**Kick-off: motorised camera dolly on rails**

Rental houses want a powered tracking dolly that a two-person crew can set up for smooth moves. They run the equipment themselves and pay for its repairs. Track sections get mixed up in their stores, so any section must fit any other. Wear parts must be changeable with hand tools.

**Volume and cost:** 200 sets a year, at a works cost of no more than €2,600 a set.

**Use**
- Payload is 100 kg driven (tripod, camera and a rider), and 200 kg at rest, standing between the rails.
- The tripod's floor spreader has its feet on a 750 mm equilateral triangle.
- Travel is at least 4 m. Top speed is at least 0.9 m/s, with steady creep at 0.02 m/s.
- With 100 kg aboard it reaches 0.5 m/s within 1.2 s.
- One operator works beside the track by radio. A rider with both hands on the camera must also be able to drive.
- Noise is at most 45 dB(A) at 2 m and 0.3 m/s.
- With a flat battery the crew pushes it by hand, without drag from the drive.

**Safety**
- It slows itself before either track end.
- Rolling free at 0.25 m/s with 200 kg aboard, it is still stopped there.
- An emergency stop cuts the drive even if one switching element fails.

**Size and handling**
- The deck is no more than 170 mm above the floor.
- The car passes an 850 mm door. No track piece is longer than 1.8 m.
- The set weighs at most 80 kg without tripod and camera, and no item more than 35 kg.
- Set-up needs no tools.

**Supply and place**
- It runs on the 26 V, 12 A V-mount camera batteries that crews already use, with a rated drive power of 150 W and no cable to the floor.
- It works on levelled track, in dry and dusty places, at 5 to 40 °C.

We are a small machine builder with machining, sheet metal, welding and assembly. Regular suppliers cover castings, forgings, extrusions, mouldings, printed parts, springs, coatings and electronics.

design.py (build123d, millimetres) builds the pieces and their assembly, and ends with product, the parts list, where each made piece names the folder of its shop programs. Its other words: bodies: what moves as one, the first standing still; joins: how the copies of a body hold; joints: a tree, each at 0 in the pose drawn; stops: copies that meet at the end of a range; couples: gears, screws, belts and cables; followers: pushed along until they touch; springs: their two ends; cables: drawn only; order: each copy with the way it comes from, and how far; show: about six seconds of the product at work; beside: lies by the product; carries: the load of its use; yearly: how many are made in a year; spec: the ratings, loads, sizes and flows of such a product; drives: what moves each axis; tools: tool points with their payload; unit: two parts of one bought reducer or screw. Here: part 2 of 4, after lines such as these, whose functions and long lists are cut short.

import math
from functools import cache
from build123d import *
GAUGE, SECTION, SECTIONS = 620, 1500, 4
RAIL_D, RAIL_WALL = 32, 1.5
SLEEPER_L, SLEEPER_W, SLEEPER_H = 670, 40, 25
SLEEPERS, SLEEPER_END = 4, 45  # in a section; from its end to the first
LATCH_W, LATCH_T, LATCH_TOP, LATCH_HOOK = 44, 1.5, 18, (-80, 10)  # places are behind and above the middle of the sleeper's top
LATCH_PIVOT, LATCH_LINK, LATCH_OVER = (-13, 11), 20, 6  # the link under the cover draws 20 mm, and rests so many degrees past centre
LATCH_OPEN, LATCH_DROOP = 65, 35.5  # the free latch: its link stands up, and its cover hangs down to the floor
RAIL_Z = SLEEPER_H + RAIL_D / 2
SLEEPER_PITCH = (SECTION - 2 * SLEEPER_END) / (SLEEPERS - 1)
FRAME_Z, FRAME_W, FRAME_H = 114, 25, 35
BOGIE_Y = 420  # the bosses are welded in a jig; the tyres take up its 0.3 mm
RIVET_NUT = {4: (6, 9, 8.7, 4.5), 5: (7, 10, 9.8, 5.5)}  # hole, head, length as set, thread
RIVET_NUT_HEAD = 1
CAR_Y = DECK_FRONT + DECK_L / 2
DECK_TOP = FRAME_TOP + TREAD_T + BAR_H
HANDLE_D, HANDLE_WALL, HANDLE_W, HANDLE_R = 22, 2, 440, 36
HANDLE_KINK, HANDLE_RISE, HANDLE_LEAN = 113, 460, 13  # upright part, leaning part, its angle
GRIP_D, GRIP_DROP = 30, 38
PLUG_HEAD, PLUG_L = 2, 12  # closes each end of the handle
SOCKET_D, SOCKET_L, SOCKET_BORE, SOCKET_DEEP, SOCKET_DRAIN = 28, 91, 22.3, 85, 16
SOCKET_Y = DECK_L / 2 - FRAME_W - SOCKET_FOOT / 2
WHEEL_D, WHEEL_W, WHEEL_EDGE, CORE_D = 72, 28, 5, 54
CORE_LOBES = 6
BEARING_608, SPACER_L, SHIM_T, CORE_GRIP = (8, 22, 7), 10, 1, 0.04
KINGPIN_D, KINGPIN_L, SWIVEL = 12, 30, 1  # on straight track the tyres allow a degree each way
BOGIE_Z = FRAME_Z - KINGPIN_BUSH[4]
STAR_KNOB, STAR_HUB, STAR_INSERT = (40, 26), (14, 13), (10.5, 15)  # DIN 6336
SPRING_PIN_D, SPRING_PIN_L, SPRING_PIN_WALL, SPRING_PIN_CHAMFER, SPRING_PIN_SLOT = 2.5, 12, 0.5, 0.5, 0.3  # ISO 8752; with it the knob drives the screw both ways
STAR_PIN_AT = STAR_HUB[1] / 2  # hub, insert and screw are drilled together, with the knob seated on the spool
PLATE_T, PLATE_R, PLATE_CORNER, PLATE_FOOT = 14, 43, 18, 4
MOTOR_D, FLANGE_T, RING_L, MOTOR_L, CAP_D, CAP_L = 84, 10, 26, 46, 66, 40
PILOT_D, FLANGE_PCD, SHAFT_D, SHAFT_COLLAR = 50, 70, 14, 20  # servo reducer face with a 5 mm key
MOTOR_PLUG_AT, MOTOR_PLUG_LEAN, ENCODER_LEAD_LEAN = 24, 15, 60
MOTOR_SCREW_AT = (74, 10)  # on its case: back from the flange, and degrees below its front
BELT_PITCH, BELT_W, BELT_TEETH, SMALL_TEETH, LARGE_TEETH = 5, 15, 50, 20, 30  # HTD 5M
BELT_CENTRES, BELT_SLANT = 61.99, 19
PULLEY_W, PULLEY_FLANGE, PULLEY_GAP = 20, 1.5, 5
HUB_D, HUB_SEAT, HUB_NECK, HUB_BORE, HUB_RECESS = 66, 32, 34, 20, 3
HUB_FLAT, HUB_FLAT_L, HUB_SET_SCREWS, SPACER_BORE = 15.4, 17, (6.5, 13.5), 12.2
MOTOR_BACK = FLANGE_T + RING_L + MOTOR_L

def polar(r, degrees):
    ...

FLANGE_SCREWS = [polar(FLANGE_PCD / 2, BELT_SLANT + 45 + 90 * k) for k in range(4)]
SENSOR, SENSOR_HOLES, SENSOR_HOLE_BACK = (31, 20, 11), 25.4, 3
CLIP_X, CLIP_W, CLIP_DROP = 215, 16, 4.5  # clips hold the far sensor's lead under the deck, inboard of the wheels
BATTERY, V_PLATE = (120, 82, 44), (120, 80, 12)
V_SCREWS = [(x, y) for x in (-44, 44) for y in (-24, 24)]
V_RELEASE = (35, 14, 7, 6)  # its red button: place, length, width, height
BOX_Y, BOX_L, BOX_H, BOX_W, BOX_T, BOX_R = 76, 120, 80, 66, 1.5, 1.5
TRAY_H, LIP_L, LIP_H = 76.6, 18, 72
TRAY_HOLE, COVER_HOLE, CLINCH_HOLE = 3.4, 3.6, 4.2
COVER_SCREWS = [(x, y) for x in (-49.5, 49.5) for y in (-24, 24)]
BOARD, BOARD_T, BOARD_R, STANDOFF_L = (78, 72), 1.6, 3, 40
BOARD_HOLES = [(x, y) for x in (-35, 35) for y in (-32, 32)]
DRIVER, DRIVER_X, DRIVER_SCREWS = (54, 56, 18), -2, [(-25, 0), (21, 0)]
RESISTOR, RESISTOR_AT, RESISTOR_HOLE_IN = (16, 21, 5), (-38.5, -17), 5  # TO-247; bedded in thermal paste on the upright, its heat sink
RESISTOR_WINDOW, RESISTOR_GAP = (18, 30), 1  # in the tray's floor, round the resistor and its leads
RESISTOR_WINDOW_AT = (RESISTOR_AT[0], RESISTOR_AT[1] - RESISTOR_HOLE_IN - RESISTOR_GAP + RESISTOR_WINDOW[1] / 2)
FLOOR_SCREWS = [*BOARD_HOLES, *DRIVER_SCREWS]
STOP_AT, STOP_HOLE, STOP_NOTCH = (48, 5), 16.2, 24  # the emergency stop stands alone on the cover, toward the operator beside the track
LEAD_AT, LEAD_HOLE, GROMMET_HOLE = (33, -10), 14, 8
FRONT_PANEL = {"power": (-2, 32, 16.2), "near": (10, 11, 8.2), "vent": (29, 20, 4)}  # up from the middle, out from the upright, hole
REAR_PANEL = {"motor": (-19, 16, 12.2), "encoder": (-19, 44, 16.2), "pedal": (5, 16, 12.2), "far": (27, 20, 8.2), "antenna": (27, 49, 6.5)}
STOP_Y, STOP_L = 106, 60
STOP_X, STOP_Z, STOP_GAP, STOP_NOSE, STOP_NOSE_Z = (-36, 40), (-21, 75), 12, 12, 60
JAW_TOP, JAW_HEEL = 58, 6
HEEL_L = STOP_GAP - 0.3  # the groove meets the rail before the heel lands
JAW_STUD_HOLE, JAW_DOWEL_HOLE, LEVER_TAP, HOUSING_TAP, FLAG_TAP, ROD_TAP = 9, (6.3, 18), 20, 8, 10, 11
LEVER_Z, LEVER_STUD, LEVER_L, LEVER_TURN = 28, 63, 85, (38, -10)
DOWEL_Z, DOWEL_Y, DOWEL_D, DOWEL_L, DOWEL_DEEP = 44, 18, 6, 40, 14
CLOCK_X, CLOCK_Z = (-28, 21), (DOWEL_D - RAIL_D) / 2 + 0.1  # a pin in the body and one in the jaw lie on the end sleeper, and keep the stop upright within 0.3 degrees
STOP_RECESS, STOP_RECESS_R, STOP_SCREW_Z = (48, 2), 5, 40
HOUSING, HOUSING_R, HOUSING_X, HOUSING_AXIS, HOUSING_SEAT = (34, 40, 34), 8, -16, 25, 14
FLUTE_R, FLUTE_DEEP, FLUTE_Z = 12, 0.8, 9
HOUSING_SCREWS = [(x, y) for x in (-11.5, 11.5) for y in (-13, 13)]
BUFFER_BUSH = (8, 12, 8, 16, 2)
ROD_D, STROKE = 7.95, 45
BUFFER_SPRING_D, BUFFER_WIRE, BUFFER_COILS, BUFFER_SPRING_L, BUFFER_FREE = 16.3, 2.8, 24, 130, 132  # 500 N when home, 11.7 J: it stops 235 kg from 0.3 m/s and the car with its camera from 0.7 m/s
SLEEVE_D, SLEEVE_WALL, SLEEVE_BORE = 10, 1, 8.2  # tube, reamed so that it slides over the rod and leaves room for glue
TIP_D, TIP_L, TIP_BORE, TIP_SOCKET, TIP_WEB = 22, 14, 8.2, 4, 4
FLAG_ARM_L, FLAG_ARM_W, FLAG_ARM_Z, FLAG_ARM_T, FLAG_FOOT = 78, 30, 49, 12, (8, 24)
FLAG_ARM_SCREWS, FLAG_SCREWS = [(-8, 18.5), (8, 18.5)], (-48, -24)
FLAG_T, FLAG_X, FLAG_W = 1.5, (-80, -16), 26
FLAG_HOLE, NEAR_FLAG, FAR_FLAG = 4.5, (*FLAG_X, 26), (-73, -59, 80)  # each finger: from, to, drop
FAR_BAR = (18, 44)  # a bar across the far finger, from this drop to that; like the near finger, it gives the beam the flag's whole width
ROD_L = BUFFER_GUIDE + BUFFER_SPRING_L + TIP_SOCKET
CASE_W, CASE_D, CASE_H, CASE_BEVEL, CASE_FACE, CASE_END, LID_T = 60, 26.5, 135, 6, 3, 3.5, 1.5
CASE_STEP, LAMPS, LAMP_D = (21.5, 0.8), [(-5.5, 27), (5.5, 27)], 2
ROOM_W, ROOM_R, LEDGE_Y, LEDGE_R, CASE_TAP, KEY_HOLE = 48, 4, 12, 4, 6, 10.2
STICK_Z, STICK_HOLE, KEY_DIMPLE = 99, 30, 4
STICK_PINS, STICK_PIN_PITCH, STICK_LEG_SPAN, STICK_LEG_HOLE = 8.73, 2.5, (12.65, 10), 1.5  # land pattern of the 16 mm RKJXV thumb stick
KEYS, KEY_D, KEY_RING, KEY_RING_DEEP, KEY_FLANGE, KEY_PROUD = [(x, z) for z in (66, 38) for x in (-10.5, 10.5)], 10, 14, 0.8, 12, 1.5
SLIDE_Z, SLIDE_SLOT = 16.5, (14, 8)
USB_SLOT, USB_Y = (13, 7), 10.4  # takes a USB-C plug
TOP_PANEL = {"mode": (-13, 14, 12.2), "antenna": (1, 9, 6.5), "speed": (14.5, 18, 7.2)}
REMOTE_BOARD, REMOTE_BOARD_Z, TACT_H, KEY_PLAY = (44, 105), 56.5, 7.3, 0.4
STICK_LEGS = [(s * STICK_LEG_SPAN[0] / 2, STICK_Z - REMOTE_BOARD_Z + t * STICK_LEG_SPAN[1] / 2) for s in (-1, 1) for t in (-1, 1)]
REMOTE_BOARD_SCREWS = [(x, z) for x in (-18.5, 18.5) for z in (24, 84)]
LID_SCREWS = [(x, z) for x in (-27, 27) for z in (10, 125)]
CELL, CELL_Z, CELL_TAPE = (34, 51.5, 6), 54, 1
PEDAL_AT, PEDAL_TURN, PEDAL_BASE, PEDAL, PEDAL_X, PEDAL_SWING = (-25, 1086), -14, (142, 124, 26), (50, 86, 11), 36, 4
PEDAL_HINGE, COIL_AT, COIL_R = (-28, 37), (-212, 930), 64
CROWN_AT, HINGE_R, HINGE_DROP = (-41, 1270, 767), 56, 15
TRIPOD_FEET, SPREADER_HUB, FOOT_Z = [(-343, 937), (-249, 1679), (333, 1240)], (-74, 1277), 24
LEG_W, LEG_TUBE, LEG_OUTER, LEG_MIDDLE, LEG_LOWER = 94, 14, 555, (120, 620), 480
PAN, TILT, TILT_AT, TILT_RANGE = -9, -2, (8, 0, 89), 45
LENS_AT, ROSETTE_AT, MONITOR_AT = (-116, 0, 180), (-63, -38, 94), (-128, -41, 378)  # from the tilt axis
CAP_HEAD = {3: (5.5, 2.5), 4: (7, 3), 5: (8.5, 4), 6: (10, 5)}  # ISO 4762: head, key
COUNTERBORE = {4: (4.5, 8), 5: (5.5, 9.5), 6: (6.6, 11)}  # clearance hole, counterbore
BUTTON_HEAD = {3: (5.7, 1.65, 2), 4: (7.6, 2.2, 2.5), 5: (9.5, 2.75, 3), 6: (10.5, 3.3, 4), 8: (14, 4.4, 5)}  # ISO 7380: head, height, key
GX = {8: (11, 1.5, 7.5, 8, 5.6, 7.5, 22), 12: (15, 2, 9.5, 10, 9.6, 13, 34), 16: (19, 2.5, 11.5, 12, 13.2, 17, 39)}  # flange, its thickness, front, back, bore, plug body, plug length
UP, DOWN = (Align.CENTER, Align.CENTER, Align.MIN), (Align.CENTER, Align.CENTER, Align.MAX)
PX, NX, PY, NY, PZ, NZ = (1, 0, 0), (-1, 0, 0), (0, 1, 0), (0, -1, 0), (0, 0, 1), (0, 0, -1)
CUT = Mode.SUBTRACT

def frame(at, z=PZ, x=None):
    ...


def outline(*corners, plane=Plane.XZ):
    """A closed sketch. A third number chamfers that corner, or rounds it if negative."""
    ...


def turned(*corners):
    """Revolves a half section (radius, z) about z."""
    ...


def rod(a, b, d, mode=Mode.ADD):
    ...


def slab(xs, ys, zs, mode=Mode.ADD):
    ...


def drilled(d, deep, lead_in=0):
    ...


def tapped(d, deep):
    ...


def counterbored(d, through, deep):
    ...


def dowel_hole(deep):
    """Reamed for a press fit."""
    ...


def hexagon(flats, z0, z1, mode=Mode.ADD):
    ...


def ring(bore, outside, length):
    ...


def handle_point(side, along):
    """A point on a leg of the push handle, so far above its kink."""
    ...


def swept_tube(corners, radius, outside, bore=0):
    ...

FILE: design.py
def make_controller_tray():
    x, top, t, r = BOX_L / 2, BOX_W - BOX_T, BOX_T, BOX_R
    half = [(x, 0, -r - t), (x, top, -r - t), (x - LIP_L, top), (x - LIP_L, top - t), (x - t, top - t, -r), (x - t, t, -r)]
    with BuildPart() as tray:
        extrude(outline(*half, *[(-c[0], *c[1:]) for c in half[::-1]]), TRAY_H / 2, both=True)
        for s in (-1, 1):  # the lips stay clear of the cover's bends
            slab((-x, x), (s * LIP_H / 2, s * BOX_H), (top - r - 2 * t, top), CUT)
        slab((x - LIP_L, x), (STOP_AT[1] - STOP_NOTCH / 2, STOP_AT[1] + STOP_NOTCH / 2), (top - r - 2 * t, top), CUT)
        with Locations(*[(u, v, t) for u, v in FLOOR_SCREWS]):
            drilled(TRAY_HOLE, t)
        with BuildSketch():
            with Locations(RESISTOR_WINDOW_AT):
                RectangleRounded(*RESISTOR_WINDOW, RESISTOR_GAP)
        extrude(amount=t, mode=CUT)
        with Locations((*LEAD_AT, t)):
            drilled(GROMMET_HOLE, t)
        with Locations(*[(u, v, top) for u, v in COVER_SCREWS]):
            drilled(CLINCH_HOLE, t)
        for s, panel in ((-1, FRONT_PANEL), (1, REAR_PANEL)):
            for y, z, d in panel.values():
                with Locations(frame((s * x, y, z), (s, 0, 0))):
                    drilled(d, t)
    return tray.part


def make_controller_cover():
    y, t, r = BOX_H / 2, BOX_T, BOX_R
    half = [(y, BOX_W, -r - t), (y, 0), (y - t, 0), (y - t, BOX_W - t, -r)]
    with BuildPart() as cover:
        extrude(outline(*half, *[(-c[0], *c[1:]) for c in half[::-1]], plane=Plane.YZ), BOX_L / 2, both=True)
        with Locations(*[(u, v, BOX_W) for u, v in COVER_SCREWS]):
            drilled(COVER_HOLE, t)
        with Locations((*STOP_AT, BOX_W)):
            drilled(STOP_HOLE, t)
    return cover.part


def bare_board(size, holes):
    with BuildPart() as board:
        with BuildSketch():
            RectangleRounded(*size, BOARD_R)
            for d, places in holes.items():
                with Locations(*places):
                    Circle(d / 2, mode=CUT)
        extrude(amount=BOARD_T)
    return board.part


def make_control_board():
    return bare_board(BOARD, {3.2: BOARD_HOLES})


# ---------------------------------------------------------------- buffer stops


def clock_holes(x):
    """One at each end, so that the same piece serves both ends of the track."""
    with Locations(*[frame((x, s * STOP_L / 2, CLOCK_Z), (0, s, 0)) for s in (-1, 1)]):
        dowel_hole(DOWEL_DEEP)


def stop_recess():
    """The seat of the flag arm, open at the top."""
    high = 2 * (STOP_Z[1] - FLAG_ARM_Z)
    with BuildSketch(Plane.YZ.offset(STOP_X[0])) as recess:
        with Locations((0, FLAG_ARM_Z + high / 2)):
            RectangleRounded(STOP_RECESS[0], high, STOP_RECESS_R)
    return recess.sketch


@cache
def make_stop_body():
    left, face, (low, high) = STOP_X[0], -STOP_GAP / 2, STOP_Z
    with BuildPart() as body:
        extrude(outline((left, low), (face, low), (face, STOP_NOSE_Z), (STOP_NOSE, STOP_NOSE_Z), (STOP_NOSE, high), (left, high)), STOP_L / 2, both=True)
        rod((0, -STOP_L, 0), (0, STOP_L, 0), RAIL_D, CUT)
        with Locations(frame((face, 0, LEVER_Z), PX)):
            tapped(8, LEVER_TAP)
        with Locations(*[frame((face, s * DOWEL_Y, DOWEL_Z), PX) for s in (-1, 1)]):
            dowel_hole(DOWEL_DEEP)
        clock_holes(CLOCK_X[0])
        extrude(stop_recess(), STOP_RECESS[1], mode=CUT)
        with Locations(frame((left, 0, STOP_SCREW_Z), NX)):
            tapped(5, FLAG_TAP)
        with Locations(*[(HOUSING_X + x, y, high) for x, y in HOUSING_SCREWS]):
            tapped(4, HOUSING_TAP)
        with Locations(*[frame((left + STOP_RECESS[1], y, FLAG_ARM_Z + z), NX) for y, z in FLAG_ARM_SCREWS]):
            tapped(5, FLAG_TAP)
    return body.part


@cache
def make_stop_jaw():
    face, right, low, heel = STOP_GAP / 2, STOP_X[1], STOP_Z[0], JAW_TOP - JAW_HEEL
    with BuildPart() as jaw:  # it rocks on to its heel as the lever draws the groove on to the rail
        extrude(outline((face, low), (right, low), (right, JAW_TOP), (face - HEEL_L, JAW_TOP), (face - HEEL_L, heel), (face, heel)), STOP_L / 2, both=True)
        rod((0, -STOP_L, 0), (0, STOP_L, 0), RAIL_D, CUT)
        with Locations(frame((face, 0, LEVER_Z), NX)):
            drilled(JAW_STUD_HOLE, right - face)
        with Locations(*[frame((face, s * DOWEL_Y, DOWEL_Z), NX) for s in (-1, 1)]):
            drilled(*JAW_DOWEL_HOLE, 0.4)
        clock_holes(CLOCK_X[1])
    return jaw.part


@cache
def make_buffer_housing():
    w, length, h = HOUSING
    with BuildPart() as housing:
        Box(w, length, h, align=UP)
        fillet(housing.edges().filter_by(Axis.Y).group_by(Axis.Z)[-1], HOUSING_R)
        out = FLUTE_R - FLUTE_DEEP
        for x, z in ((-w / 2 - out, FLUTE_Z), (w / 2 + out, FLUTE_Z), (0, h + out)):
            rod((x, -length, z), (x, length, z), 2 * FLUTE_R, CUT)
        with Locations(*[frame((0, s * length / 2, HOUSING_AXIS), (0, s, 0)) for s in (-1, 1)]):
            drilled(BUFFER_BUSH[1], length, 0.5)
        with Locations(*[(x, y, h) for x, y in HOUSING_SCREWS]):
            counterbored(4, h, h - HOUSING_SEAT)
    return housing.part


@cache
def make_buffer_rod():
    with BuildPart() as bar:
        turned((0, 0), (ROD_D / 2, 0, 0.5), (ROD_D / 2, ROD_L, 0.5), (0, ROD_L))
        with Locations((0, 0, ROD_L), frame((0, 0, 0), NZ)):
            tapped(5, ROD_TAP)
    return bar.part


def make_buffer_sleeve():
    return ring(SLEEVE_BORE, SLEEVE_D, BUFFER_SPRING_L - STROKE)


def make_buffer_spring():
    return ring(BUFFER_SPRING_D - 2 * BUFFER_WIRE, BUFFER_SPRING_D, BUFFER_SPRING_L)


@cache
def make_buffer_tip():
    hole, head = (d / 2 for d in COUNTERBORE[5])
    with BuildPart() as tip:
        turned((TIP_BORE / 2, 0), (TIP_D / 2, 0, 1), (TIP_D / 2, TIP_L, -3), (head, TIP_L), (head, TIP_SOCKET + TIP_WEB), (hole, TIP_SOCKET + TIP_WEB), (hole, TIP_SOCKET), (TIP_BORE / 2, TIP_SOCKET))
    return tip.part


@cache
def make_flag_arm():
    foot, high = FLAG_FOOT
    with BuildPart() as arm:
        extrude(outline((0, 0), (0, high), (-foot, high), (-foot, FLAG_ARM_T), (-FLAG_ARM_L, FLAG_ARM_T), (-FLAG_ARM_L, 0)), FLAG_ARM_W / 2, both=True)
        with Locations(*[frame((0, y, z), PX) for y, z in FLAG_ARM_SCREWS]):
            drilled(COUNTERBORE[5][0], foot)
        with Locations(*[(x, 0, FLAG_ARM_T) for x in FLAG_SCREWS]):
            drilled(4, FLAG_ARM_T)
    return arm.part


def flag(finger, side, bar=None):
    """The target of a limit sensor: it lies on the arm, and its finger hangs down toward the car."""
    (start, end, drop), t, y = finger, FLAG_T, side * (FLAG_ARM_W / 2 + FLAG_T)
    section = outline((0, 0), (y, 0, -t), (y, -drop), (y + side * t, -drop), (y + side * t, t, -2 * t), (0, t), plane=Plane.YZ.offset(start))
    with BuildPart() as piece:
        slab(FLAG_X, (-FLAG_W / 2, FLAG_W / 2), (0, t))
        extrude(section, end - start)
        if bar:
            slab((start, FLAG_X[1]), (y, y + side * t), [-drop for drop in bar])
        with Locations(*[(x, 0, t) for x in FLAG_SCREWS]):
            drilled(FLAG_HOLE, t)
    return piece.part


def make_near_flag():
    return flag(NEAR_FLAG, 1)


def make_far_flag():
    return flag(FAR_FLAG, -1, FAR_BAR)


# ---------------------------------------------------------------- remote


def make_remote_case():
    x, back = CASE_W / 2, Plane.XZ.offset(-CASE_D)
    with BuildPart() as case:
        extrude(outline((-x, 0, CASE_BEVEL), (x, 0, CASE_BEVEL), (x, CASE_D), (-x, CASE_D), plane=Plane.XY), CASE_H)
        for s in (-1, 1):
            slab((s * CASE_STEP[0], s * x), (0, CASE_STEP[1]), (0, CASE_H), CUT)
        with BuildSketch(back) as room:
            with Locations((0, CASE_H / 2)):
                RectangleRounded(ROOM_W, CASE_H - 2 * CASE_END, ROOM_R)
        extrude(amount=CASE_D - LEDGE_Y, mode=CUT)
        with BuildSketch(back) as front_room:  # leaves four ledges for the board
            add(room.sketch_local)
            with Locations(*[(math.copysign(x, u), v) for u, v in REMOTE_BOARD_SCREWS]):
                SlotCenterToCenter(CASE_W - 2 * abs(REMOTE_BOARD_SCREWS[0][0]), 2 * LEDGE_R, mode=CUT)
            fillet([v for v in front_room.vertices() if abs(abs(v.X) - ROOM_W / 2) < 0.01 and 12 < v.Y < CASE_H - 12], 3.5)
        extrude(amount=CASE_D - CASE_FACE, mode=CUT)
        with Locations(frame((0, 0, STICK_Z), NY)):
            drilled(STICK_HOLE, CASE_FACE, 1)
        with Locations(*[frame((u, 0, v), NY) for u, v in KEYS]):
            drilled(KEY_HOLE, CASE_FACE)
            drilled(KEY_RING, KEY_RING_DEEP)
        with Locations(*[frame((u, 0, v), NY) for u, v in LAMPS]):
            drilled(LAMP_D, CASE_FACE)
        with BuildSketch(Plane.XZ):
            with Locations((0, SLIDE_Z)):
                RectangleRounded(*SLIDE_SLOT, 2.5)
        extrude(amount=-CASE_FACE, mode=CUT)
        with BuildSketch():
            with Locations((0, USB_Y)):
                RectangleRounded(*USB_SLOT, 2.5)
        extrude(amount=CASE_END, mode=CUT)
        for u, v, d in TOP_PANEL.values():
            with Locations((u, v, CASE_H)):
                drilled(d, CASE_END)
        with Locations(*[frame((u, LEDGE_Y, v), PY) for u, v in REMOTE_BOARD_SCREWS], *[frame((u, CASE_D, v), PY) for u, v in LID_SCREWS]):
            tapped(2.5, CASE_TAP)
    return case.part


def make_remote_lid():
    with BuildPart() as lid:
        with BuildSketch():
            with Locations((0, CASE_H / 2)):
                RectangleRounded(CASE_W, CASE_H, 1)
            with Locations(*LID_SCREWS):
                Circle(1.45, mode=CUT)
        extrude(amount=LID_T)
    return lid.part


def make_remote_board():
    return bare_board(REMOTE_BOARD, {2.7: [(x, z - REMOTE_BOARD_Z) for x, z in REMOTE_BOARD_SCREWS], STICK_LEG_HOLE: STICK_LEGS})


@cache
def make_remote_key():
    flange = LEDGE_Y - TACT_H - CASE_FACE - KEY_PLAY
    top = LEDGE_Y - TACT_H + KEY_PROUD
    with BuildPart() as key:
        turned((0, 0), (KEY_FLANGE / 2, 0), (KEY_FLANGE / 2, flange), (KEY_D / 2, flange), (KEY_D / 2, top, -1.5), (KEY_DIMPLE / 2, top), (0, top - KEY_DIMPLE / 2 * math.tan(math.radians(20))))
    return key.part


# ---------------------------------------------------------------- standard parts


def shank(d, length):
    return (0, -length), (d / 2, -length, min(0.12 * d, 0.6)), (d / 2, 0)


@cache
def cap_screw(d, length):
    head, key = CAP_HEAD[d]
    with BuildPart() as screw:
        turned(*shank(d, length), (head / 2, 0), (head / 2, d, 0.1 * d), (0, d))
        hexagon(key, 0.45 * d, d, CUT)
    return screw.part


@cache
def button_screw(d, length):
    head, high, key = BUTTON_HEAD[d]
    with BuildPart() as screw:
        turned(*shank(d, length), (head / 2, 0), (head / 2, 0.15 * high), (0.45 * head, 0.4 * high), (0.34 * head, 0.76 * high), (0.22 * head, high), (0, high))
        hexagon(key, 0.35 * high, high, CUT)
    return screw.part


@cache
def sunk_screw(d, length):
    with BuildPart() as screw:
        turned(*shank(d, length)[:2], (d / 2, -0.62 * d), (1.12 * d, 0), (0, 0))
        hexagon(0.6 * d, -0.4 * d, 0, CUT)
    return screw.part


@cache
def pan_screw(d, length):
    with BuildPart() as screw:
        turned(*shank(d, length), (d, 0), (d, 0.84 * d, -0.44 * d), (0, 0.84 * d))
        for w, l in ((0.24 * d, d), (d, 0.24 * d)):
            slab((-w / 2, w / 2), (-l / 2, l / 2), (0.4 * d, d), CUT)
    return screw.part


@cache
def set_screw(d, length):
    with BuildPart() as screw:
        turned(*shank(d, length), (0, 0))
        hexagon(d / 2, -0.4 * length, 0, CUT)
    return screw.part


@cache
def thumb_screw(d, length, disc, high):
    with BuildPart() as screw:
        turned(*shank(d, length), (d, 0), (d, high - disc), (2 * d, high - disc, 0.5), (2 * d, high, 0.5), (0, high))
    return screw.part


@cache
def nut(d, flats, high, collar=0):
    with BuildPart() as piece:
        hexagon(flats, 0, high)
        if collar:
            Cylinder(0.46 * flats, high + collar, align=UP)
        Cylinder(d / 2, high + collar, align=UP, mode=CUT)
    return piece.part


def make_preload_knob():
    (d, high), (hub, hub_l), (insert, insert_l) = STAR_KNOB, STAR_HUB, STAR_INSERT
    with BuildPart() as knob:
        with BuildSketch(Plane.XY.offset(hub_l)) as star:
            Circle(d / 2)
            with PolarLocations(0.56 * d, 7):
                Circle(0.15 * d, mode=CUT)
            fillet(star.vertices(), 0.06 * d)
        extrude(amount=high - hub_l)
        with Locations((0, 0, high - 0.9 * d)):
            Sphere(0.9 * d, mode=Mode.INTERSECT)
        Cylinder(hub / 2, hub_l, align=UP)
        Cylinder(insert / 2, insert_l, align=UP, mode=CUT)
        rod((-hub, 0, STAR_PIN_AT), (hub, 0, STAR_PIN_AT), SPRING_PIN_D, CUT)
    return knob.part


def make_knob_insert():
    d, length = STAR_INSERT
    with BuildPart() as insert:
        turned((4, 0), (d / 2, 0), (d / 2, length), (0, length), (0, length - 1), (4, length - 1))
        rod((-d, 0, STAR_PIN_AT), (d, 0, STAR_PIN_AT), SPRING_PIN_D, CUT)
    return insert.part


def make_spring_pin():
    with BuildPart() as pin:
        with Locations((0, 0, -SPRING_PIN_L / 2)):
            Cylinder(SPRING_PIN_D / 2, SPRING_PIN_L)
            chamfer(pin.edges().filter_by(GeomType.CIRCLE), SPRING_PIN_CHAMFER, 0.5 * SPRING_PIN_WALL)
            Cylinder(SPRING_PIN_D / 2 - SPRING_PIN_WALL, SPRING_PIN_L, mode=CUT)
        with Locations((0, -SPRING_PIN_D / 2, -SPRING_PIN_L / 2)):
            Box(SPRING_PIN_SLOT, SPRING_PIN_D, SPRING_PIN_L, mode=CUT)
    return pin.part


@cache
def rivet_nut(d, grip):
    hole, head, length, threaded = RIVET_NUT[d]
    body, neck = hole / 2, d / 2 + 0.3
    with BuildPart() as piece:
        turned((neck, RIVET_NUT_HEAD), (head / 2, RIVET_NUT_HEAD), (head / 2, 0), (body, 0), (body, -grip), (1.35 * body, -grip), (1.35 * body, -grip - 1.2), (body, -grip - 1.2),
               (body, -length, 0.4), (d / 2, -length), (d / 2, threaded - length), (neck, threaded - length))
    return piece.part


@cache
def make_clinch_nut():
    with BuildPart() as piece:
        turned((1.5, -0.9), (2.1, -0.9), (2.1, 0), (3.15, 0), (3.15, 1.5), (1.5, 1.5))
    return piece.part


@cache
def make_standoff():
    with BuildPart() as piece:
        hexagon(5.5, 0, STANDOFF_L)
        Cylinder(1.5, 6, align=DOWN)
        with Locations((0, 0, STANDOFF_L)):
            drilled(3, 7)
    return piece.part


@cache
def blind_rivet(grip):
    with BuildPart() as rivet:
        turned((0, -grip - 5.6), (1.8, -grip - 5.6), (2.2, -grip - 4), (2.9, -grip - 1.6), (2, -grip), (2, 0), (4.2, 0), (4.2, 0.6), (2.7, 1.4), (1.2, 1.7), (1.2, 0.5), (0, 0.5))
    return rivet.part


@cache
def dowel(length):
    with BuildPart() as pin:
        turned((0, 0), (DOWEL_D / 2, 0, 0.6), (DOWEL_D / 2, length, 0.6), (0, length))
    return pin.part


@cache
def flanged_bush(bore, outside, length, flange, thick):
    seat = (outside + 0.04) / 2  # sold oversize, for a press fit in a reamed hole
    with BuildPart() as bush:
        turned((bore / 2, thick - length, 0.4), (seat, thick - length, 0.4), (seat, 0), (flange / 2, 0), (flange / 2, thick), (bore / 2, thick, 0.4))
    return bush.part


def inner_ring(bore, outside, wide):
    return ring(bore, bore + 0.32 * (outside - bore), wide)


def outer_ring(bore, outside, wide):
    return ring(bore + 0.32 * (outside - bore) + 0.6, outside, wide)


@cache
def make_kingpin():
    shoulder = (KINGPIN_D - 0.04) / 2
    with BuildPart() as screw:
        turned((0, -16), (5, -16, 0.8), (5, -3), (4, -3), (4, 0), (shoulder, 0, 0.3), (shoulder, KINGPIN_L), (9, KINGPIN_L), (9, KINGPIN_L + 8, 0.8), (0, KINGPIN_L + 8))
        hexagon(6, KINGPIN_L + 3, KINGPIN_L + 8, CUT)
    return screw.part


def make_key():
    with BuildPart() as key:
        with BuildSketch():
            SlotOverall(16, 5)
        extrude(amount=5)
    return key.part


@cache
def make_cable_clip():
    with BuildPart() as clip:
        Box(CLIP_W, CLIP_W, 1.5, align=DOWN)
        Box(8, 6, 2 * CLIP_DROP - 1, align=DOWN)
        rod((0, -CLIP_W, -CLIP_DROP), (0, CLIP_W, -CLIP_DROP), 4, CUT)
    return clip.part


def grommet(hole, bore, panel):
    lip = hole / 2 + 2
    with BuildPart() as piece:
        turned((bore / 2, 1.8), (lip, 1.8, -1), (lip, 0), (hole / 2, 0), (hole / 2, -panel), (lip, -panel), (lip, -panel - 1.8, -1), (bore / 2, -panel - 1.8))
    return piece.part


def push_in_grommet(hole, bore, panel):
    lip, barb = hole / 2 + 2, hole / 2 + 0.7
    with BuildPart() as piece:
        turned((bore / 2, 2), (lip, 2, -1), (lip, 0), (hole / 2, 0), (hole / 2, -panel), (barb, -panel), (hole / 2 - 0.5, -panel - 4), (bore / 2, -panel - 4))
    return piece.part


# ---------------------------------------------------------------- bought units


def latch_knee(angle):
    """The pin between link and cover, with the link raised by so many degrees."""
    return [a + b for a, b in zip(LATCH_PIVOT, polar(LATCH_LINK, angle))]


LATCH_LINK_X = LATCH_W / 2 - LATCH_T - 0.3


@cache
def make_latch_base():
    (y, z), (u, v), half, t = LATCH_PIVOT, latch_knee(-LATCH_OVER), LATCH_LINK_X - LATCH_T - 0.3, LATCH_T
    with BuildPart() as base:
        extrude(outline((y - 4, 0), (y + 14, 0), (y + 3, z + 4), (y - 4, z + 4), plane=Plane.YZ), half, both=True)
        slab((t - half, half - t), (y - 4, y + 14), (0, 2 * z), CUT)
        slab((-half, half), (y - 4, u + 8), (0, t))
        slab((-8, 8), (u - 2, u + 2), (t, v - 2))  # the link's pin rests here, past centre
        rod((-LATCH_LINK_X, y, z), (LATCH_LINK_X, y, z), 4)
    return base.part


@cache
def make_latch_link():
    with BuildPart() as link:
        with BuildSketch(Plane.YZ.offset(-LATCH_LINK_X), Plane.YZ.offset(LATCH_LINK_X - LATCH_T)):
            with Locations((LATCH_LINK / 2, 0)):
                SlotCenterToCenter(LATCH_LINK, 8)
            Circle(2.05, mode=CUT)
        extrude(amount=LATCH_T)
        rod((-LATCH_W / 2, LATCH_LINK, 0), (LATCH_W / 2, LATCH_LINK, 0), 4)
    return link.part


@cache
def make_latch_cover():
    (u, v), half, t = latch_knee(-LATCH_OVER), LATCH_W / 2, LATCH_T
    top, hook, low = LATCH_TOP - v, LATCH_HOOK[0] - u, LATCH_HOOK[1] - v - t / 2
    nose = hook - 5 - t
    with BuildPart() as cover:  # its tail is lifted to open it; its nose curls under the keeper's lip
        extrude(outline((8, top, -2), (8, -4, -2), (-22, -4), (-44, low), (nose, low, -1), (nose, top, -3), plane=Plane.YZ), half, both=True)
        slab((t - half, half - t), (nose + t, 8), (-4, top - t), CUT)
        slab((t - half, half - t), (nose + t, hook), (low, low + t))
        slab((-half / 2, half / 2), (nose + 18, -22), (top - 0.5, top), CUT)
        rod((-LATCH_W, 0, 0), (LATCH_W, 0, 0), 4.1, CUT)
    return cover.part


@cache
def make_latch_keeper():
    y, lip, t = LATCH_HOOK[0] + 2 * SLEEPER_END, LATCH_HOOK[1] + LATCH_T / 2 + 0.1, 2
    with BuildPart() as keeper:
        extrude(outline((y - 18, 0), (y + t, 0, -t), (y + t, lip + t, -t), (y - 3.5, lip + t), (y - 3.5, lip), (y, lip), (y, t), (y - 18, t), plane=Plane.YZ), 12, both=True)
    return keeper.part


@cache
def make_wheel_core():
    half, seat, step = WHEEL_W / 2 - 1, (BEARING_608[1] - CORE_GRIP) / 2, SPACER_L / 2
    with BuildPart() as core:
        turned((8.5, -step), (seat, -step), (seat, -half, 0.5), (CORE_D / 2, -half), (CORE_D / 2, half), (seat, half, 0.5), (seat, step), (8.5, step))
        with PolarLocations(18.5, CORE_LOBES):
            Cylinder(5.25, WHEEL_W, mode=CUT)
        with Locations((0, 0, -half), (0, 0, half)), PolarLocations(CORE_D / 2 + 3, CORE_LOBES, 180 / CORE_LOBES):  # its faces are scalloped between the holes
            Cylinder(7.5, 5, mode=CUT)
    return core.part


def make_grip():
    legs = [[handle_point(s, HANDLE_RISE - GRIP_DROP), handle_point(s, HANDLE_RISE)] for s in (-1, 1)]
    with BuildPart() as grip:
        swept_tube(legs[0] + legs[1][::-1], HANDLE_R, GRIP_D, HANDLE_D + 0.1)
    return grip.part


@cache
def make_handle_plug():
    head, ribs = HANDLE_D / 2 - 0.2, HANDLE_D / 2 - HANDLE_WALL + 0.02
    with BuildPart() as plug:  # its ribs are drawn as they lie in the tube
        turned((0, -PLUG_HEAD), (head, -PLUG_HEAD, 1), (head, 0), (ribs, 0), (ribs, PLUG_L, 1), (ribs - 2.5, PLUG_L), (ribs - 2.5, 0), (0, 0))
    return plug.part


def make_reducer_flange():
    with BuildPart() as flange:
        turned((21, -FLANGE_T), (MOTOR_D / 2, -FLANGE_T), (MOTOR_D / 2, 0, 0.8), (PILOT_D / 2, 0), (PILOT_D / 2, 4, 0.5), (10.3, 4), (10.3, 2), (21, 2))
        with Locations(*FLANGE_SCREWS):
            drilled(5, FLANGE_T - 1)
    return flange.part


def make_reducer_ring():
    with BuildPart() as gear:
        turned((28, -FLANGE_T), (MOTOR_D / 2, -FLANGE_T, 0.5), (MOTOR_D / 2, -FLANGE_T - RING_L, 0.5), (28, -FLANGE_T - RING_L))
    return gear.part


SHAFT_SEAT = PLATE_T + PULLEY_GAP
SHAFT_END = SHAFT_SEAT + PULLEY_W - 0.3
KEY_AT = frame((SHAFT_D / 2 - 3, 0, SHAFT_SEAT + PULLEY_W / 2), PX, PZ)


def make_reducer_output():
    with BuildPart() as carrier:
        turned((0, -20), (26, -20), (26, -11), (12, -11), (12, -10), (SHAFT_COLLAR / 2, -10), (SHAFT_COLLAR / 2, SHAFT_SEAT), (SHAFT_D / 2, SHAFT_SEAT), (SHAFT_D / 2, SHAFT_END, 0.5), (0, SHAFT_END))
        with Locations((0, 0, -20)), PolarLocations(16, 3):  # the planets
            Cylinder(11.7, 14, align=DOWN)
        with BuildSketch(Plane(KEY_AT)):
            SlotOverall(16, 5)
        extrude(amount=5, mode=CUT)
        with Locations((0, 0, SHAFT_END)):
            drilled(5, 12)
    return carrier.part


CASE_SCREW = frame((*polar(MOTOR_D / 2 - 0.5, 180 + MOTOR_SCREW_AT[1]), -MOTOR_SCREW_AT[0]), (*polar(1, 180 + MOTOR_SCREW_AT[1]), 0))


def make_motor_housing():
    front, back = -FLANGE_T - RING_L, -MOTOR_BACK
    with BuildPart() as housing:
        turned((11, front), (MOTOR_D / 2, front, 0.5), (MOTOR_D / 2, back, -4), (11, back), (11, back + 7), (38, back + 7), (38, front - 7), (11, front - 7))
        with Locations(CASE_SCREW):
            Cylinder(4, 1, align=UP, mode=CUT)
            drilled(4, 4)
    return housing.part


def make_motor_stator():
    with BuildPart() as stator:
        turned((21, 16), (38, 16), (38, 0), (21, 0))
        turned((23, 22, -3), (35, 22, -3), (35, -6, -3), (23, -6, -3))  # the end windings
    return stator.part


STATOR_AT = -FLANGE_T - RING_L - MOTOR_L / 2 - 8


def make_motor_rotor():
    tail = -MOTOR_BACK - 8
    with BuildPart() as rotor:  # with the sun pinion at its front and the encoder's disc at its tail
        turned((0, -21), (3.95, -21), (3.95, STATOR_AT + 16), (20.4, STATOR_AT + 16), (20.4, STATOR_AT), (3.95, STATOR_AT), (3.95, tail + 1), (15, tail + 1), (15, tail), (0, tail))
    return rotor.part


def make_encoder_board():
    with BuildPart() as board:
        Cylinder(25, BOARD_T, align=DOWN)
        with PolarLocations(21, 3):
            Cylinder(2.5, 11, align=UP)
        slab((8, 16), (-4, 4), (0, 2))
    return board.part


MOTOR_PORT, ENCODER_PORT = (frame((*polar(CAP_D / 2 + 2, 90 - a), -MOTOR_BACK - MOTOR_PLUG_AT), (*polar(1, 90 - a), 0), PZ) for a in (MOTOR_PLUG_LEAN, ENCODER_LEAD_LEAN))


def make_motor_cap():
    r, front, back = CAP_D / 2, -MOTOR_BACK, -MOTOR_BACK - CAP_L
    with BuildPart() as cap:
        turned((r, front), (r, back, -5), (0, back), (0, back + 2.5), (r - 2.5, back + 2.5, -2.5), (r - 2.5, front))
        with Locations(MOTOR_PORT, ENCODER_PORT):
            Cylinder(10, 4, align=DOWN)
        with Locations(MOTOR_PORT):
            Cylinder(6, GX[12][2] - 4, align=UP)
        with Locations(MOTOR_PORT * Pos(0, 0, GX[12][2] - 4)):
            drilled(GX[12][4], GX[12][2])
    return cap.part


def make_encoder_gland():
    with BuildPart() as gland:
        hexagon(14, 0, 4)
        turned((0, 4), (6.5, 4), (6.5, 14, -3), (0, 14))
    return gland.part


def pitch_radius(teeth):
    return teeth * BELT_PITCH / (2 * math.pi)


BELT_SPLAY = math.asin((pitch_radius(SMALL_TEETH) - pitch_radius(LARGE_TEETH)) / BELT_CENTRES)
BELT_RUN = BELT_CENTRES * math.cos(BELT_SPLAY)


def belt_point(s, h):
    """The point that lies s along the belt, clockwise from the top of the small pulley, and h outside the pitch line."""
    r1, r2, a = pitch_radius(SMALL_TEETH), pitch_radius(LARGE_TEETH), BELT_SPLAY
    wrap = r2 * (math.pi - 2 * a)
    if s < BELT_RUN:
        return (r1 + h) * math.sin(a) + s * math.cos(a), (r1 + h) * math.cos(a) - s * math.sin(a)
    if (s := s - BELT_RUN) < wrap:
        return BELT_CENTRES + (r2 + h) * math.sin(a + s / r2), (r2 + h) * math.cos(a + s / r2)
    if (s := s - wrap) < BELT_RUN:
        return BELT_CENTRES + (r2 + h) * math.sin(a) - s * math.cos(a), -(r2 + h) * math.cos(a) - s * math.sin(a)
    return polar(r1 + h, math.degrees(a - math.pi / 2 - (s - BELT_RUN) / r1))


def make_belt():
    half = [(0.6, -2.5), (1.1, -2.15), (1.4, -1.5), (1.6, -0.55)]
    teeth = [belt_point((k + 0.5) * BELT_PITCH + u, h) for k in range(BELT_TEETH) for u, h in [(-u, h) for u, h in half[::-1]] + half]
    (x1, y1), (x2, y2) = belt_point(0, 1.2), belt_point(BELT_RUN, 1.2)
    with BuildPart() as belt:
        with BuildSketch():
            with BuildLine():
                Line((x1, y1), (x2, y2))
                ThreePointArc((x2, y2), (BELT_CENTRES + pitch_radius(LARGE_TEETH) + 1.2, 0), (x2, -y2))
                Line((x2, -y2), (x1, -y1))
                ThreePointArc((x1, -y1), (-pitch_radius(SMALL_TEETH) - 1.2, 0), (x1, y1))
            make_face()
            Polygon(*teeth[::-1], align=None, mode=CUT)
        extrude(amount=BELT_W / 2, both=True)
    return belt.part


def pulley(teeth, bore, flange_z):
    """The two pulleys have one flange each, on opposite sides, so that belt and wheel slide straight on."""
    tip = pitch_radius(teeth) - 0.57
    with BuildSketch() as section:
        Circle(tip)
        with PolarLocations(tip, teeth):
            SlotOverall(4.3, 3.25, mode=CUT)
    extrude(section.sketch, PULLEY_W)
    with Locations((0, 0, flange_z)):
        Cylinder(tip + 2.2, PULLEY_FLANGE, align=UP)
    with Locations((0, 0, PULLEY_W), frame((0, 0, 0), NZ)):
        drilled(bore, PULLEY_W, 0.5)


def make_motor_pulley():
    with BuildPart() as wheel:
        pulley(SMALL_TEETH, SHAFT_D + 0.02, 0)
        slab((0, SHAFT_D / 2 + 2.3), (-2.5, 2.5), (0, PULLEY_W), CUT)
    return wheel.part


def make_wheel_pulley():
    with BuildPart() as wheel:
        pulley(LARGE_TEETH, HUB_SEAT, PULLEY_W - PULLEY_FLANGE)
        for z in HUB_SET_SCREWS:
            rod((0, 0, z), (HUB_SEAT, 0, z), 4, CUT)
    return wheel.part


@cache
def make_sensor():
    long, deep, thick = SENSOR
    with BuildPart() as sensor:  # it looks along -y
        Box(long, deep, thick, align=UP)
        slab((-8, 8), (-deep / 2, 0.5 - deep / 2), (2, thick - 2), CUT)
        rod((0, deep / 2, thick / 2), (0, deep / 2 + 4, thick / 2), 6)
        with Locations(*[(s * SENSOR_HOLES / 2, SENSOR_HOLE_BACK - deep / 2, thick) for s in (-1, 1)]):
            drilled(3.2, thick)
    return sensor.part

def dovetail(start, end, play, mode):
    z = V_PLATE[2]
    extrude(outline((-12 - play, z), (12 + play, z), (15 + play, z - 4 - play), (-15 - play, z - 4 - play), plane=Plane.YZ.offset(start)), end - start, mode=mode)


def release_stem(mode):
    """The stem and heel by which the release button is caught in its plate."""
    at, edge, middle = V_RELEASE[0], -V_PLATE[1] / 2, V_PLATE[2] / 2
    slab((at - 3, at + 3), (edge, edge + 3), (middle - 2, middle + 2), mode)
    slab((at - 5, at + 5), (edge + 3, edge + 5), (middle - 2, middle + 2), mode)


def make_v_plate():
    length, high, thick = V_PLATE
    with BuildPart() as plate:  # V-lock camera battery mount; its wedge is drawn as a straight dovetail
        Box(length, high, thick, align=UP)
        fillet(plate.edges().filter_by(Axis.Z), 6)
        dovetail(-20, length, 0.1, CUT)
        release_stem(CUT)
        extrude(outline((24, thick - 5), (24, thick - 3.4), (30, thick - 4.1), (30, thick - 5)), 5, both=True)  # the latch's tooth
        with Locations(*[(x, y, thick) for x, y in V_SCREWS]):
            drilled(8.96, 4)
        with Locations(*[(x, y, thick - 4) for x, y in V_SCREWS]):
            drilled(4.5, thick - 4, 2.23)
    return plate.part


def make_battery_release():
    at, length, wide, high = V_RELEASE
    with BuildPart() as button:
        with Locations(frame((at, -V_PLATE[1] / 2, V_PLATE[2] / 2), NY, PX)):
            Box(length, wide, high, align=UP)
        fillet(button.edges().group_by(Axis.Y)[0], 1.5)
        release_stem(Mode.ADD)
    return button.part


def make_battery():
    (length, high, thick), z = BATTERY, V_PLATE[2]
    with BuildPart() as battery:
        with Locations((0, 0, z)):
            Box(length, high, thick, align=UP)
        fillet(battery.edges().filter_by(Axis.Z), 5)
        chamfer(battery.edges().group_by(Axis.Z)[-1], 3)
        slab((-44, 44), (-30, 26), (z + thick - 1, z + thick), CUT)
        slab((-length / 2, 1 - length / 2), (-26, 22), (z + 8, z + 30), CUT)
        for s in (-1, 1):  # the seam of its case, and grip ribs
            for at in (10, 22, 34):
                slab((5 - length / 2, length / 2 - 5), (s * (high / 2 - 0.8), s * high), (z + at - 0.8, z + at + 0.8), CUT)
        slab((22, 34), (-high, 2 - high / 2), (z, z + 21), CUT)
        dovetail(-20, 24, 0, Mode.ADD)
    return battery.part


def make_battery_display():
    with BuildPart() as window:
        slab((0.2 - BATTERY[0] / 2, 1 - BATTERY[0] / 2), (-26, 22), (V_PLATE[2] + 8, V_PLATE[2] + 30))
    return window.part


def make_servo_driver():
    length, high, thick = DRIVER
    with BuildPart() as driver:
        Box(length, high, 3, align=UP)
        Box(length - 16, high, thick, align=UP)
        for s in (-1, 1):  # the terminals' windows
            slab((-16, 16), (s * (high / 2 - 8), s * high / 2), (thick - 6, thick), CUT)
        with Locations(*[(x - DRIVER_X, y, 3) for x, y in DRIVER_SCREWS]):
            drilled(3.4, 3)
    return driver.part


def make_brake_resistor():
    wide, long, thick = RESISTOR
    end = long - RESISTOR_HOLE_IN
    with BuildPart() as resistor:
        slab((-wide / 2, wide / 2), (-RESISTOR_HOLE_IN, end), (0, thick))
        for s in (-1, 1):
            slab((s * 4.5, s * 5.7), (end, end + 6), (2.2, 3))
        with Locations((0, 0, thick)):
            drilled(3.6, thick)
    return resistor.part


@cache
def gx_socket(size):
    flange, thick, front, back, bore = GX[size][:5]
    with BuildPart() as socket:
        turned((0, -back), (size / 3, -back), (size / 3, 4 - back), (size / 2, 4 - back), (size / 2, -thick), (flange / 2, -thick), (flange / 2, 0), (size / 2, 0), (size / 2, front, 0.4), (bore / 2, front), (bore / 2, 0), (0, 0))
    return socket.part


@cache
def gx_plug(size):
    outside, _, front, _, bore, body, length = GX[size]
    with BuildPart() as plug:
        turned((0, 0), (bore / 2 - 0.15, 0), (bore / 2 - 0.15, front - 1), (size / 2, front - 1), (size / 2, 3.5), (outside / 2, 3.5), (outside / 2, front + 2, 0.5),
               (body / 2, front + 2), (body / 2, 0.68 * length), (size / 3, 0.8 * length), (size / 3, length), (0, length))
        if size > 8:
            slab((-body / 2, body / 2), (-3.5, 3.5), (length - 6, length))  # the cable clamp
    return plug.part


@cache
def panel_button(barrel, deep):
    with BuildPart() as button:
        turned((0, -deep), (barrel / 2 - 1, -deep), (barrel / 2 - 1, -deep / 2), (barrel / 2, -deep / 2), (barrel / 2, 0), (barrel / 2 + 1, 0), (barrel / 2 + 1, 2, 0.8), (barrel / 2 - 1, 2), (barrel / 2 - 1, 1), (0, 1))
    return button.part


@cache
def button_face(barrel):
    with BuildPart() as face:
        turned((0, 1), (barrel / 2 - 1.1, 1), (barrel / 2 - 1.1, 2.3, 0.3), (0, 2.3))
    return face.part


def make_stop_button():
    with BuildPart() as button:
        turned((0, -34), (5, -34), (5, -28), (7.5, -28), (7.5, -10), (8, -10), (8, 0), (10, 0), (10, 5, 0.8), (5, 5), (5, 13), (0, 13))
    return button.part


def make_stop_mushroom():
    with BuildPart() as head:
        turned((0, 13), (15, 13), (15, 27, -7), (0, 27))
    return head.part


@cache
def make_sma_socket():
    with BuildPart() as socket:
        hexagon(8, -2, 0)
        turned((0, -9), (1.8, -9), (1.8, 0), (3.175, 0), (3.175, 11), (0, 11))
    return socket.part


@cache
def antenna(length):
    with BuildPart() as whip:
        turned((3.175, 6), (5, 6, 0.5), (5, 18), (4.4, 18), (4.4, 20), (5, 20), (5, 30), (4.2, length + 6, -3.5), (0, length + 6), (0, 11), (3.175, 11))
        with Locations((0, 0, 7)), PolarLocations(5, 12):  # the nut's knurl
            Box(0.8, 0.8, 7, align=UP, mode=CUT)
    return whip.part


@cache
def make_clamp_lever():
    with BuildPart() as lever:
        for x, z, w, h in [(0, 22, 14, 11), (0.3 * LEVER_L, 27, 12, 9), (0.65 * LEVER_L, 38, 14, 10), (LEVER_L, 43, 15, 9)]:
            with BuildSketch(Plane((x, 0, z), x_dir=PY, z_dir=PX)):
                Ellipse(w / 2, h / 2)
        loft()
        turned(*shank(8, LEVER_STUD), (8, 0), (8, 8), (11, 8), (9.7, 31, -1.8), (0, 31))
        hexagon(5, 28, 31, CUT)
    return lever.part


def make_pedal_base():
    (w, length, high), (y, z) = PEDAL_BASE, PEDAL_HINGE
    with BuildPart() as base:
        extrude(outline((-length / 2, 0), (length / 2, 0), (length / 2, high, 6), (y - 10, high), (y - 12, high + 10, -3), (2 - length / 2, high + 10, -5), plane=Plane.YZ), w / 2, both=True)
        extrude(outline((-w / 2, 0), (w / 2, 0), (w / 2 - 3, high + 10, -9), (3 - w / 2, high + 10, -9)), length, both=True, mode=Mode.INTERSECT)
        slab((18, 58), (-length, 2.5 - length / 2), (8, 27), CUT)
        for s in (-1, 1):
            slab((s * PEDAL_X - 6, s * PEDAL_X + 6), (y - 4, y + 4), (high, z + 2.5))
            rod((s * PEDAL_X - PEDAL[0] / 2, y, z), (s * PEDAL_X + PEDAL[0] / 2, y, z), 4)
    return base.part


PEDAL_GLAND = frame((0, 1 - PEDAL_BASE[1] / 2, 18), (0, -18, 1))


def make_pedal_gland():
    with BuildPart() as gland:
        hexagon(19, 0, 4)
        turned((0, 4), (9, 4), (9, 16, -5), (0, 16))
    return gland.part


@cache
def make_pedal():
    w, length, high = PEDAL
    low = PEDAL_BASE[2] - PEDAL_HINGE[1] + (length - 8) * math.sin(math.radians(PEDAL_SWING))
    with BuildPart() as pedal:
        slab((-w / 2, w / 2), (-6, length - 6), (low, low + high))
        fillet(pedal.edges().filter_by(Axis.Z), 4)
        chamfer(pedal.edges().group_by(Axis.Z)[-1], 1.5)
        slab((3 - w / 2, w / 2 - 3), (-6, length - 10), (low, low + high - 2.2), CUT)
        slab((5 - w / 2, w / 2 - 5), (2, length - 14), (low + high - 0.8, low + high), CUT)
        rod((-w, 0, 0), (w, 0, 0), 4.1, CUT)
    return pedal.part


@cache
def make_tact_switch():
    with BuildPart() as switch:
        Box(6, 6, 3.5, align=UP)
        Cylinder(1.75, TACT_H, align=UP)
    return switch.part


def make_slide_switch():
    with BuildPart() as switch:
        Box(12.7, 6.9, 8, align=UP)
        slab((-6, 2), (-3, 3), (8, LEDGE_Y + 1.5))
        for x in (-4.5, -2, 0.5):
            slab((x - 0.5, x + 0.5), (-3, 3), (LEDGE_Y + 1, LEDGE_Y + 1.5), CUT)
    return switch.part


def make_thumb_stick():
    with BuildPart() as stick:
        Box(16, 16, 9, align=UP)
        with PolarLocations(STICK_PINS, 2, -90, 180):  # its two tracks
            Box(3.5, 9.6, 8.5, align=UP)
        turned((0, 9), (13.5, 9), (12, 13), (8, 16), (4, 17), (4, 19), (11, 19, -1), (11, 23.5, -2), (7, 23.5), (0, 22.3))
    return stick.part


def make_potentiometer():
    with BuildPart() as pot:
        Box(9.6, 11, 9, align=DOWN)
        turned((0, 0), (3.5, 0), (3.5, 7), (3, 7), (3, 17, 0.5), (0, 17))
    return pot.part


def make_speed_knob():
    with BuildPart() as knob:
        turned((6, 4.5), (7.5, 4.5), (7.5, 20, -1.2), (0, 20), (0, 17), (3, 17), (3, 8), (6, 8))
    return knob.part


def make_cell_tape():
    with BuildPart() as tape:
        Box(*CELL[:2], CELL_TAPE, align=DOWN)
    return tape.part


def make_cell():
    with BuildPart() as cell:
        Box(*CELL, align=UP)
        fillet(cell.edges().filter_by(Axis.Y), 2)
    return cell.part


# ---------------------------------------------------------------- the load: tripod, fluid head and camera


def leg_line(foot):
    """A leg's frame at its hinge (x across it, y outward, z down along it), and its length."""
    out = Vector(foot[0] - CROWN_AT[0], foot[1] - CROWN_AT[1]).normalized()
    hinge = Vector(CROWN_AT) + out * HINGE_R - Vector(0, 0, HINGE_DROP)
    along = Vector(*foot, DECK_TOP + FOOT_Z) - hinge
    return frame(hinge, along, (-out.Y, out.X, 0)), along.length


LEGS = [leg_line(foot) for foot in TRIPOD_FEET]


def make_tripod_crown():
    with BuildPart() as crown:
        turned((50, 0, -2), (50, -30), (40, -46), (16, -46), (16, -36), (36, -12), (36, 0))
        for place, _ in LEGS:
            at = Pos(*(-Vector(CROWN_AT))) * place
            rod((at * Pos(10 - LEG_W / 2, 0, 0)).position, (at * Pos(LEG_W / 2 - 10, 0, 0)).position, 26)
    return crown.part


@cache
def make_tripod_leg():
    outer, inner, (top, end) = LEG_W / 2, 26, LEG_MIDDLE
    with BuildPart() as leg:
        for s in (-1, 1):
            rod((s * outer, 0, 0), (s * outer, 0, LEG_OUTER), LEG_TUBE)
            rod((s * inner, 0, top), (s * inner, 0, end), LEG_TUBE)
            extrude(outline((-11, -11, -9), (11, -11, -9), (11, 42), (-11, 42), plane=Plane.YZ.offset(s * outer)), 10, both=True)
        slab((-outer, outer), (0, 11), (16, 42))
        for half, z, long in ((outer, top, 42), (inner, top + 42, 20), (outer, LEG_OUTER - 30, 30), (inner - 4, end - 28, 28)):
            with BuildSketch(Plane.XY.offset(z)):
                SlotCenterToCenter(2 * half, 26)
            extrude(amount=long)
        for z in (top + 10, LEG_OUTER - 22):  # the flip locks
            extrude(outline((10, z), (26, z), (30, z + 30), (24, z + 84), (19, z + 84), (22, z + 30), (10, z + 20), plane=Plane.YZ), 10, both=True)
        rod((outer, 0, LEG_OUTER - 40), (outer + 16, 30, LEG_OUTER - 40), 8)
        rod((outer + 16, 30, LEG_OUTER - 50), (outer + 16, 30, LEG_OUTER - 26), 11)
        rod((0, 0, top + 8), (0, 0, end), 20, CUT)
    return leg.part


@cache
def make_tripod_foot():
    with BuildPart() as foot:
        turned((0, -LEG_LOWER), (10, -LEG_LOWER), (10, -34), (16, -34), (16, -22), (7, -12), (7, 0), (0, 0))
        Sphere(10)
    return foot.part


def make_spreader():
    with BuildPart() as spreader:
        Cylinder(42, 18, align=UP)
        for x, y in TRIPOD_FEET:
            x, y = x - SPREADER_HUB[0], y - SPREADER_HUB[1]
            reach = math.hypot(x, y)
            with Locations(Rot(0, 0, math.degrees(math.atan2(y, x)))):
                slab((0, 0.62 * reach), (-22, 22), (0, 16))
                slab((0, reach), (-16, 16), (0, 12))
                slab((0.45 * reach, 0.58 * reach), (-25, 25), (0, 24))
                slab((reach - 28, reach + 16), (-22, 22), (0, FOOT_Z - 10))
                for s in (-1, 1):  # the rubber loop that ties the foot down
                    rod((reach + 8, s * 17, 10), (reach + 2, s * 15, 76), 7)
                rod((reach + 2, -19, 76), (reach + 2, 19, 76), 9)
    return spreader.part


def make_head_base():
    with BuildPart() as base:
        turned((0, -90), (26, -90, -6), (28, -76, -3), (10, -70), (10, -46), (14, -46), (14, -36), (16, -36), (36, -12), (36, 14), (41, 16), (41, 47, -3), (15, 47), (15, 30), (0, 30))
        with Locations((0, 0, 27)), PolarLocations(42, 18):
            Cylinder(3, 16, mode=CUT)
    return base.part


def make_head_body():
    u, _, z = TILT_AT
    with BuildPart() as body:
        turned((0, 30), (14.95, 30), (14.95, 47), (36, 47), (34, 55), (0, 55))
        for s in (-1, 1):
            with Locations(frame((u, s * 18, z), (0, s, 0))):
                Cylinder(40, 22, align=UP)
                with Locations((0, 0, 22)):
                    Cone(40, 32, 8, align=UP)
                    Cylinder(21, 20, align=UP)
                with Locations((0, 0, 42)):
                    drilled(28, 3)
        rod((u, -18, z), (u, 18, z), 16)
        rod((u, -18, z - 22), (u, 18, z - 22), 6)  # ends the tilt
    return body.part


def make_head_platform():
    with BuildPart() as platform:
        rod((0, -17.8, 0), (0, 17.8, 0), 64)
        extrude(outline((-24, 20), (24, 20), (40, 42), (-36, 42)), 17.8, both=True)
        slab((-58, 78), (-35, 35), (42, 58))
        rod((0, -18, 0), (0, 18, 0), 16.1, CUT)
        with BuildSketch(Plane.XZ):
            SlotArc(CenterArc((0, 0), 22, -90 - TILT_RANGE + TILT, 2 * TILT_RANGE), 6.05)
        extrude(amount=18, both=True, mode=CUT)
        rod((58, -46, 34), (58, 58, 34), 22)
        bar = [(58, 50, 34), (110, 50, 33), (159, 50, 23), (252, 50, 3), (388, 50, -25)]  # the pan bar
        for a, b, d in zip(bar, bar[1:], (13, 14, 17, 23)):
            rod(a, Vector(b) + (Vector(b) - Vector(a)).normalized() * 3, d)
        rod((0, 0, 58), (0, 0, 68), 9.5)  # 3/8-16 camera screw
    return platform.part


@cache
def make_red_lever():
    with BuildPart() as lever:
        Box(20, 12, 8, align=UP)
        fillet(lever.edges().group_by(Axis.Z)[-1], 2)
    return lever.part


def make_camera_body():
    with BuildPart() as camera:
        extrude(outline((-105, 113), (-52, 108), (32, 121), (63, 144), (73, 181), (97, 186), (95, 240), (-101, 243)), 58, both=True)
        chamfer(camera.edges().filter_by(lambda e: abs(e.center().Y) > 57), 5)
        extrude(outline((-121, 58), (137, 58), (137, 74), (60, 76), (54, 84), (-36, 84), (-44, 76), (-121, 76)), 40, both=True)  # tripod plate
        extrude(outline((-111, 76), (-60, 76), (-40, 92), (24, 100), (76, 92), (76, 74), (98, 74), (98, 94), (117, 96), (117, 112), (26, 122), (-52, 114), (-111, 114)), 38, both=True)  # shoulder pad
        slab((-116, 116), (-36, 36), (238, 248))
        extrude(outline((-86, 247), (-108, 297), (13, 295, -6), (38, 247), (20, 247), (8, 274, -6), (-84, 277, -8), (-68, 247)), 13, both=True)  # top handle
        extrude(outline((93, 262), (117, 264), (137, 123), (105, 122)), 45, both=True)  # battery plate
        slab((-64, 26), (-63, -58), (130, 216))
        rod((22, -58, 176), (22, -66, 176), 88)
        slab((-62, -22), (-66, -63), (196, 212))
        with Locations(*[frame((u, -63, z), NY) for u in (-54, -38, -22) for z in (142, 160, 178)], *[frame((u, -66, z), NY) for u in (-4, 14) for z in (158, 176, 194)]):
            Cylinder(4, 2.5, align=UP)
        rod(Vector(LENS_AT) + (16, 0, 0), LENS_AT, 68)
        rod((-104, 0, 290), (-150, 0, 296), 20)
        rod((-142, 0, 306), (-177, 0, 306), 34)  # microphone holder
        rod((-104, -28, 243), (-137, -40, 258), 14)
        rod((-137, -40, 250), (-141, -40, 386), 14)  # monitor post
        rod(Vector(MONITOR_AT) - (26, 0, 0), MONITOR_AT, 26)
        rod((0, 0, 58), (0, 0, 69), 9.5, CUT)
    return camera.part


def make_camera_rosette():
    with BuildPart() as rosette:
        turned((0, 0), (13, 0), (13, 8, 1.5), (5, 8), (5, 6), (0, 6))
    return rosette.part


def make_camera_battery():
    with BuildPart() as battery:
        extrude(outline((117, 264), (166, 271, -5), (186, 145, -5), (135.5, 133.6)), 48, both=True)
    return battery.part


def make_camera_monitor():
    with BuildPart() as monitor:
        Box(88, 22, 54, align=(Align.MIN, Align.CENTER, Align.CENTER))
        fillet(monitor.edges().filter_by(Axis.Y), 5)
        slab((8, 80), (10, 11), (-21, 21), CUT)
        slab((74, 76), (-11, -10), (-27, 27), CUT)
    return monitor.part


def make_camera_lens():
    with BuildPart() as lens:
        turned((0, 0), (30, 0), (31, 10), (38, 20), (38, 44), (41, 46), (41, 62), (40, 62), (40, 66), (43, 68), (43, 88), (46, 90), (46, 98), (45, 98), (46, 122), (50, 128), (50, 156), (0, 156))
        with BuildSketch(Plane.XY.offset(156)):  # the hood
            RectangleRounded(90, 124, 10)
        extrude(amount=35)
        with BuildSketch(Plane.XY.offset(162)):
            RectangleRounded(82, 116, 7)
        extrude(amount=29, mode=CUT)
        extrude(outline((-28, 8), (-70, 30), (-70, 100), (-60, 100), (-58, 42), (-30, 28)), 14, both=True)  # tripod foot
    return lens.part


# ---------------------------------------------------------------- where the pieces stand

SIDES = (-1, 1)
RAIL_ENDS = [frame((s * GAUGE / 2, k * SECTION, RAIL_Z), PY, PX) for k in range(SECTIONS) for s in SIDES]  # their y points down
SLEEPER_YS = [k * SECTION + SLEEPER_END + i * SLEEPER_PITCH for k in range(SECTIONS) for i in range(SLEEPERS)]
LATCHES = [Pos(0, y, SLEEPER_H) for y in SLEEPER_YS[::SLEEPERS]]
LATCH_ANGLES = [(LATCH_OPEN, LATCH_DROOP)] + [(-LATCH_OVER, 0)] * (SECTIONS - 1)  # of link and cover
KEEPERS = [Pos(0, y, SLEEPER_H) for y in SLEEPER_YS[SLEEPERS - 1::SLEEPERS]]

DECK = Pos(0, CAR_Y, 0)
HANDLE = Pos(0, CAR_Y + SOCKET_Y, FRAME_Z + SOCKET_L - SOCKET_DEEP + PLUG_HEAD)
SOCKETS = [DECK * Location((s * HANDLE_W / 2, SOCKET_Y, FRAME_Z), -90 * s) for s in SIDES]  # their screws point to the middle
BOGIES = [Pos(s * GAUGE / 2, CAR_Y + t * BOGIE_Y, BOGIE_Z) for t in SIDES for s in SIDES]
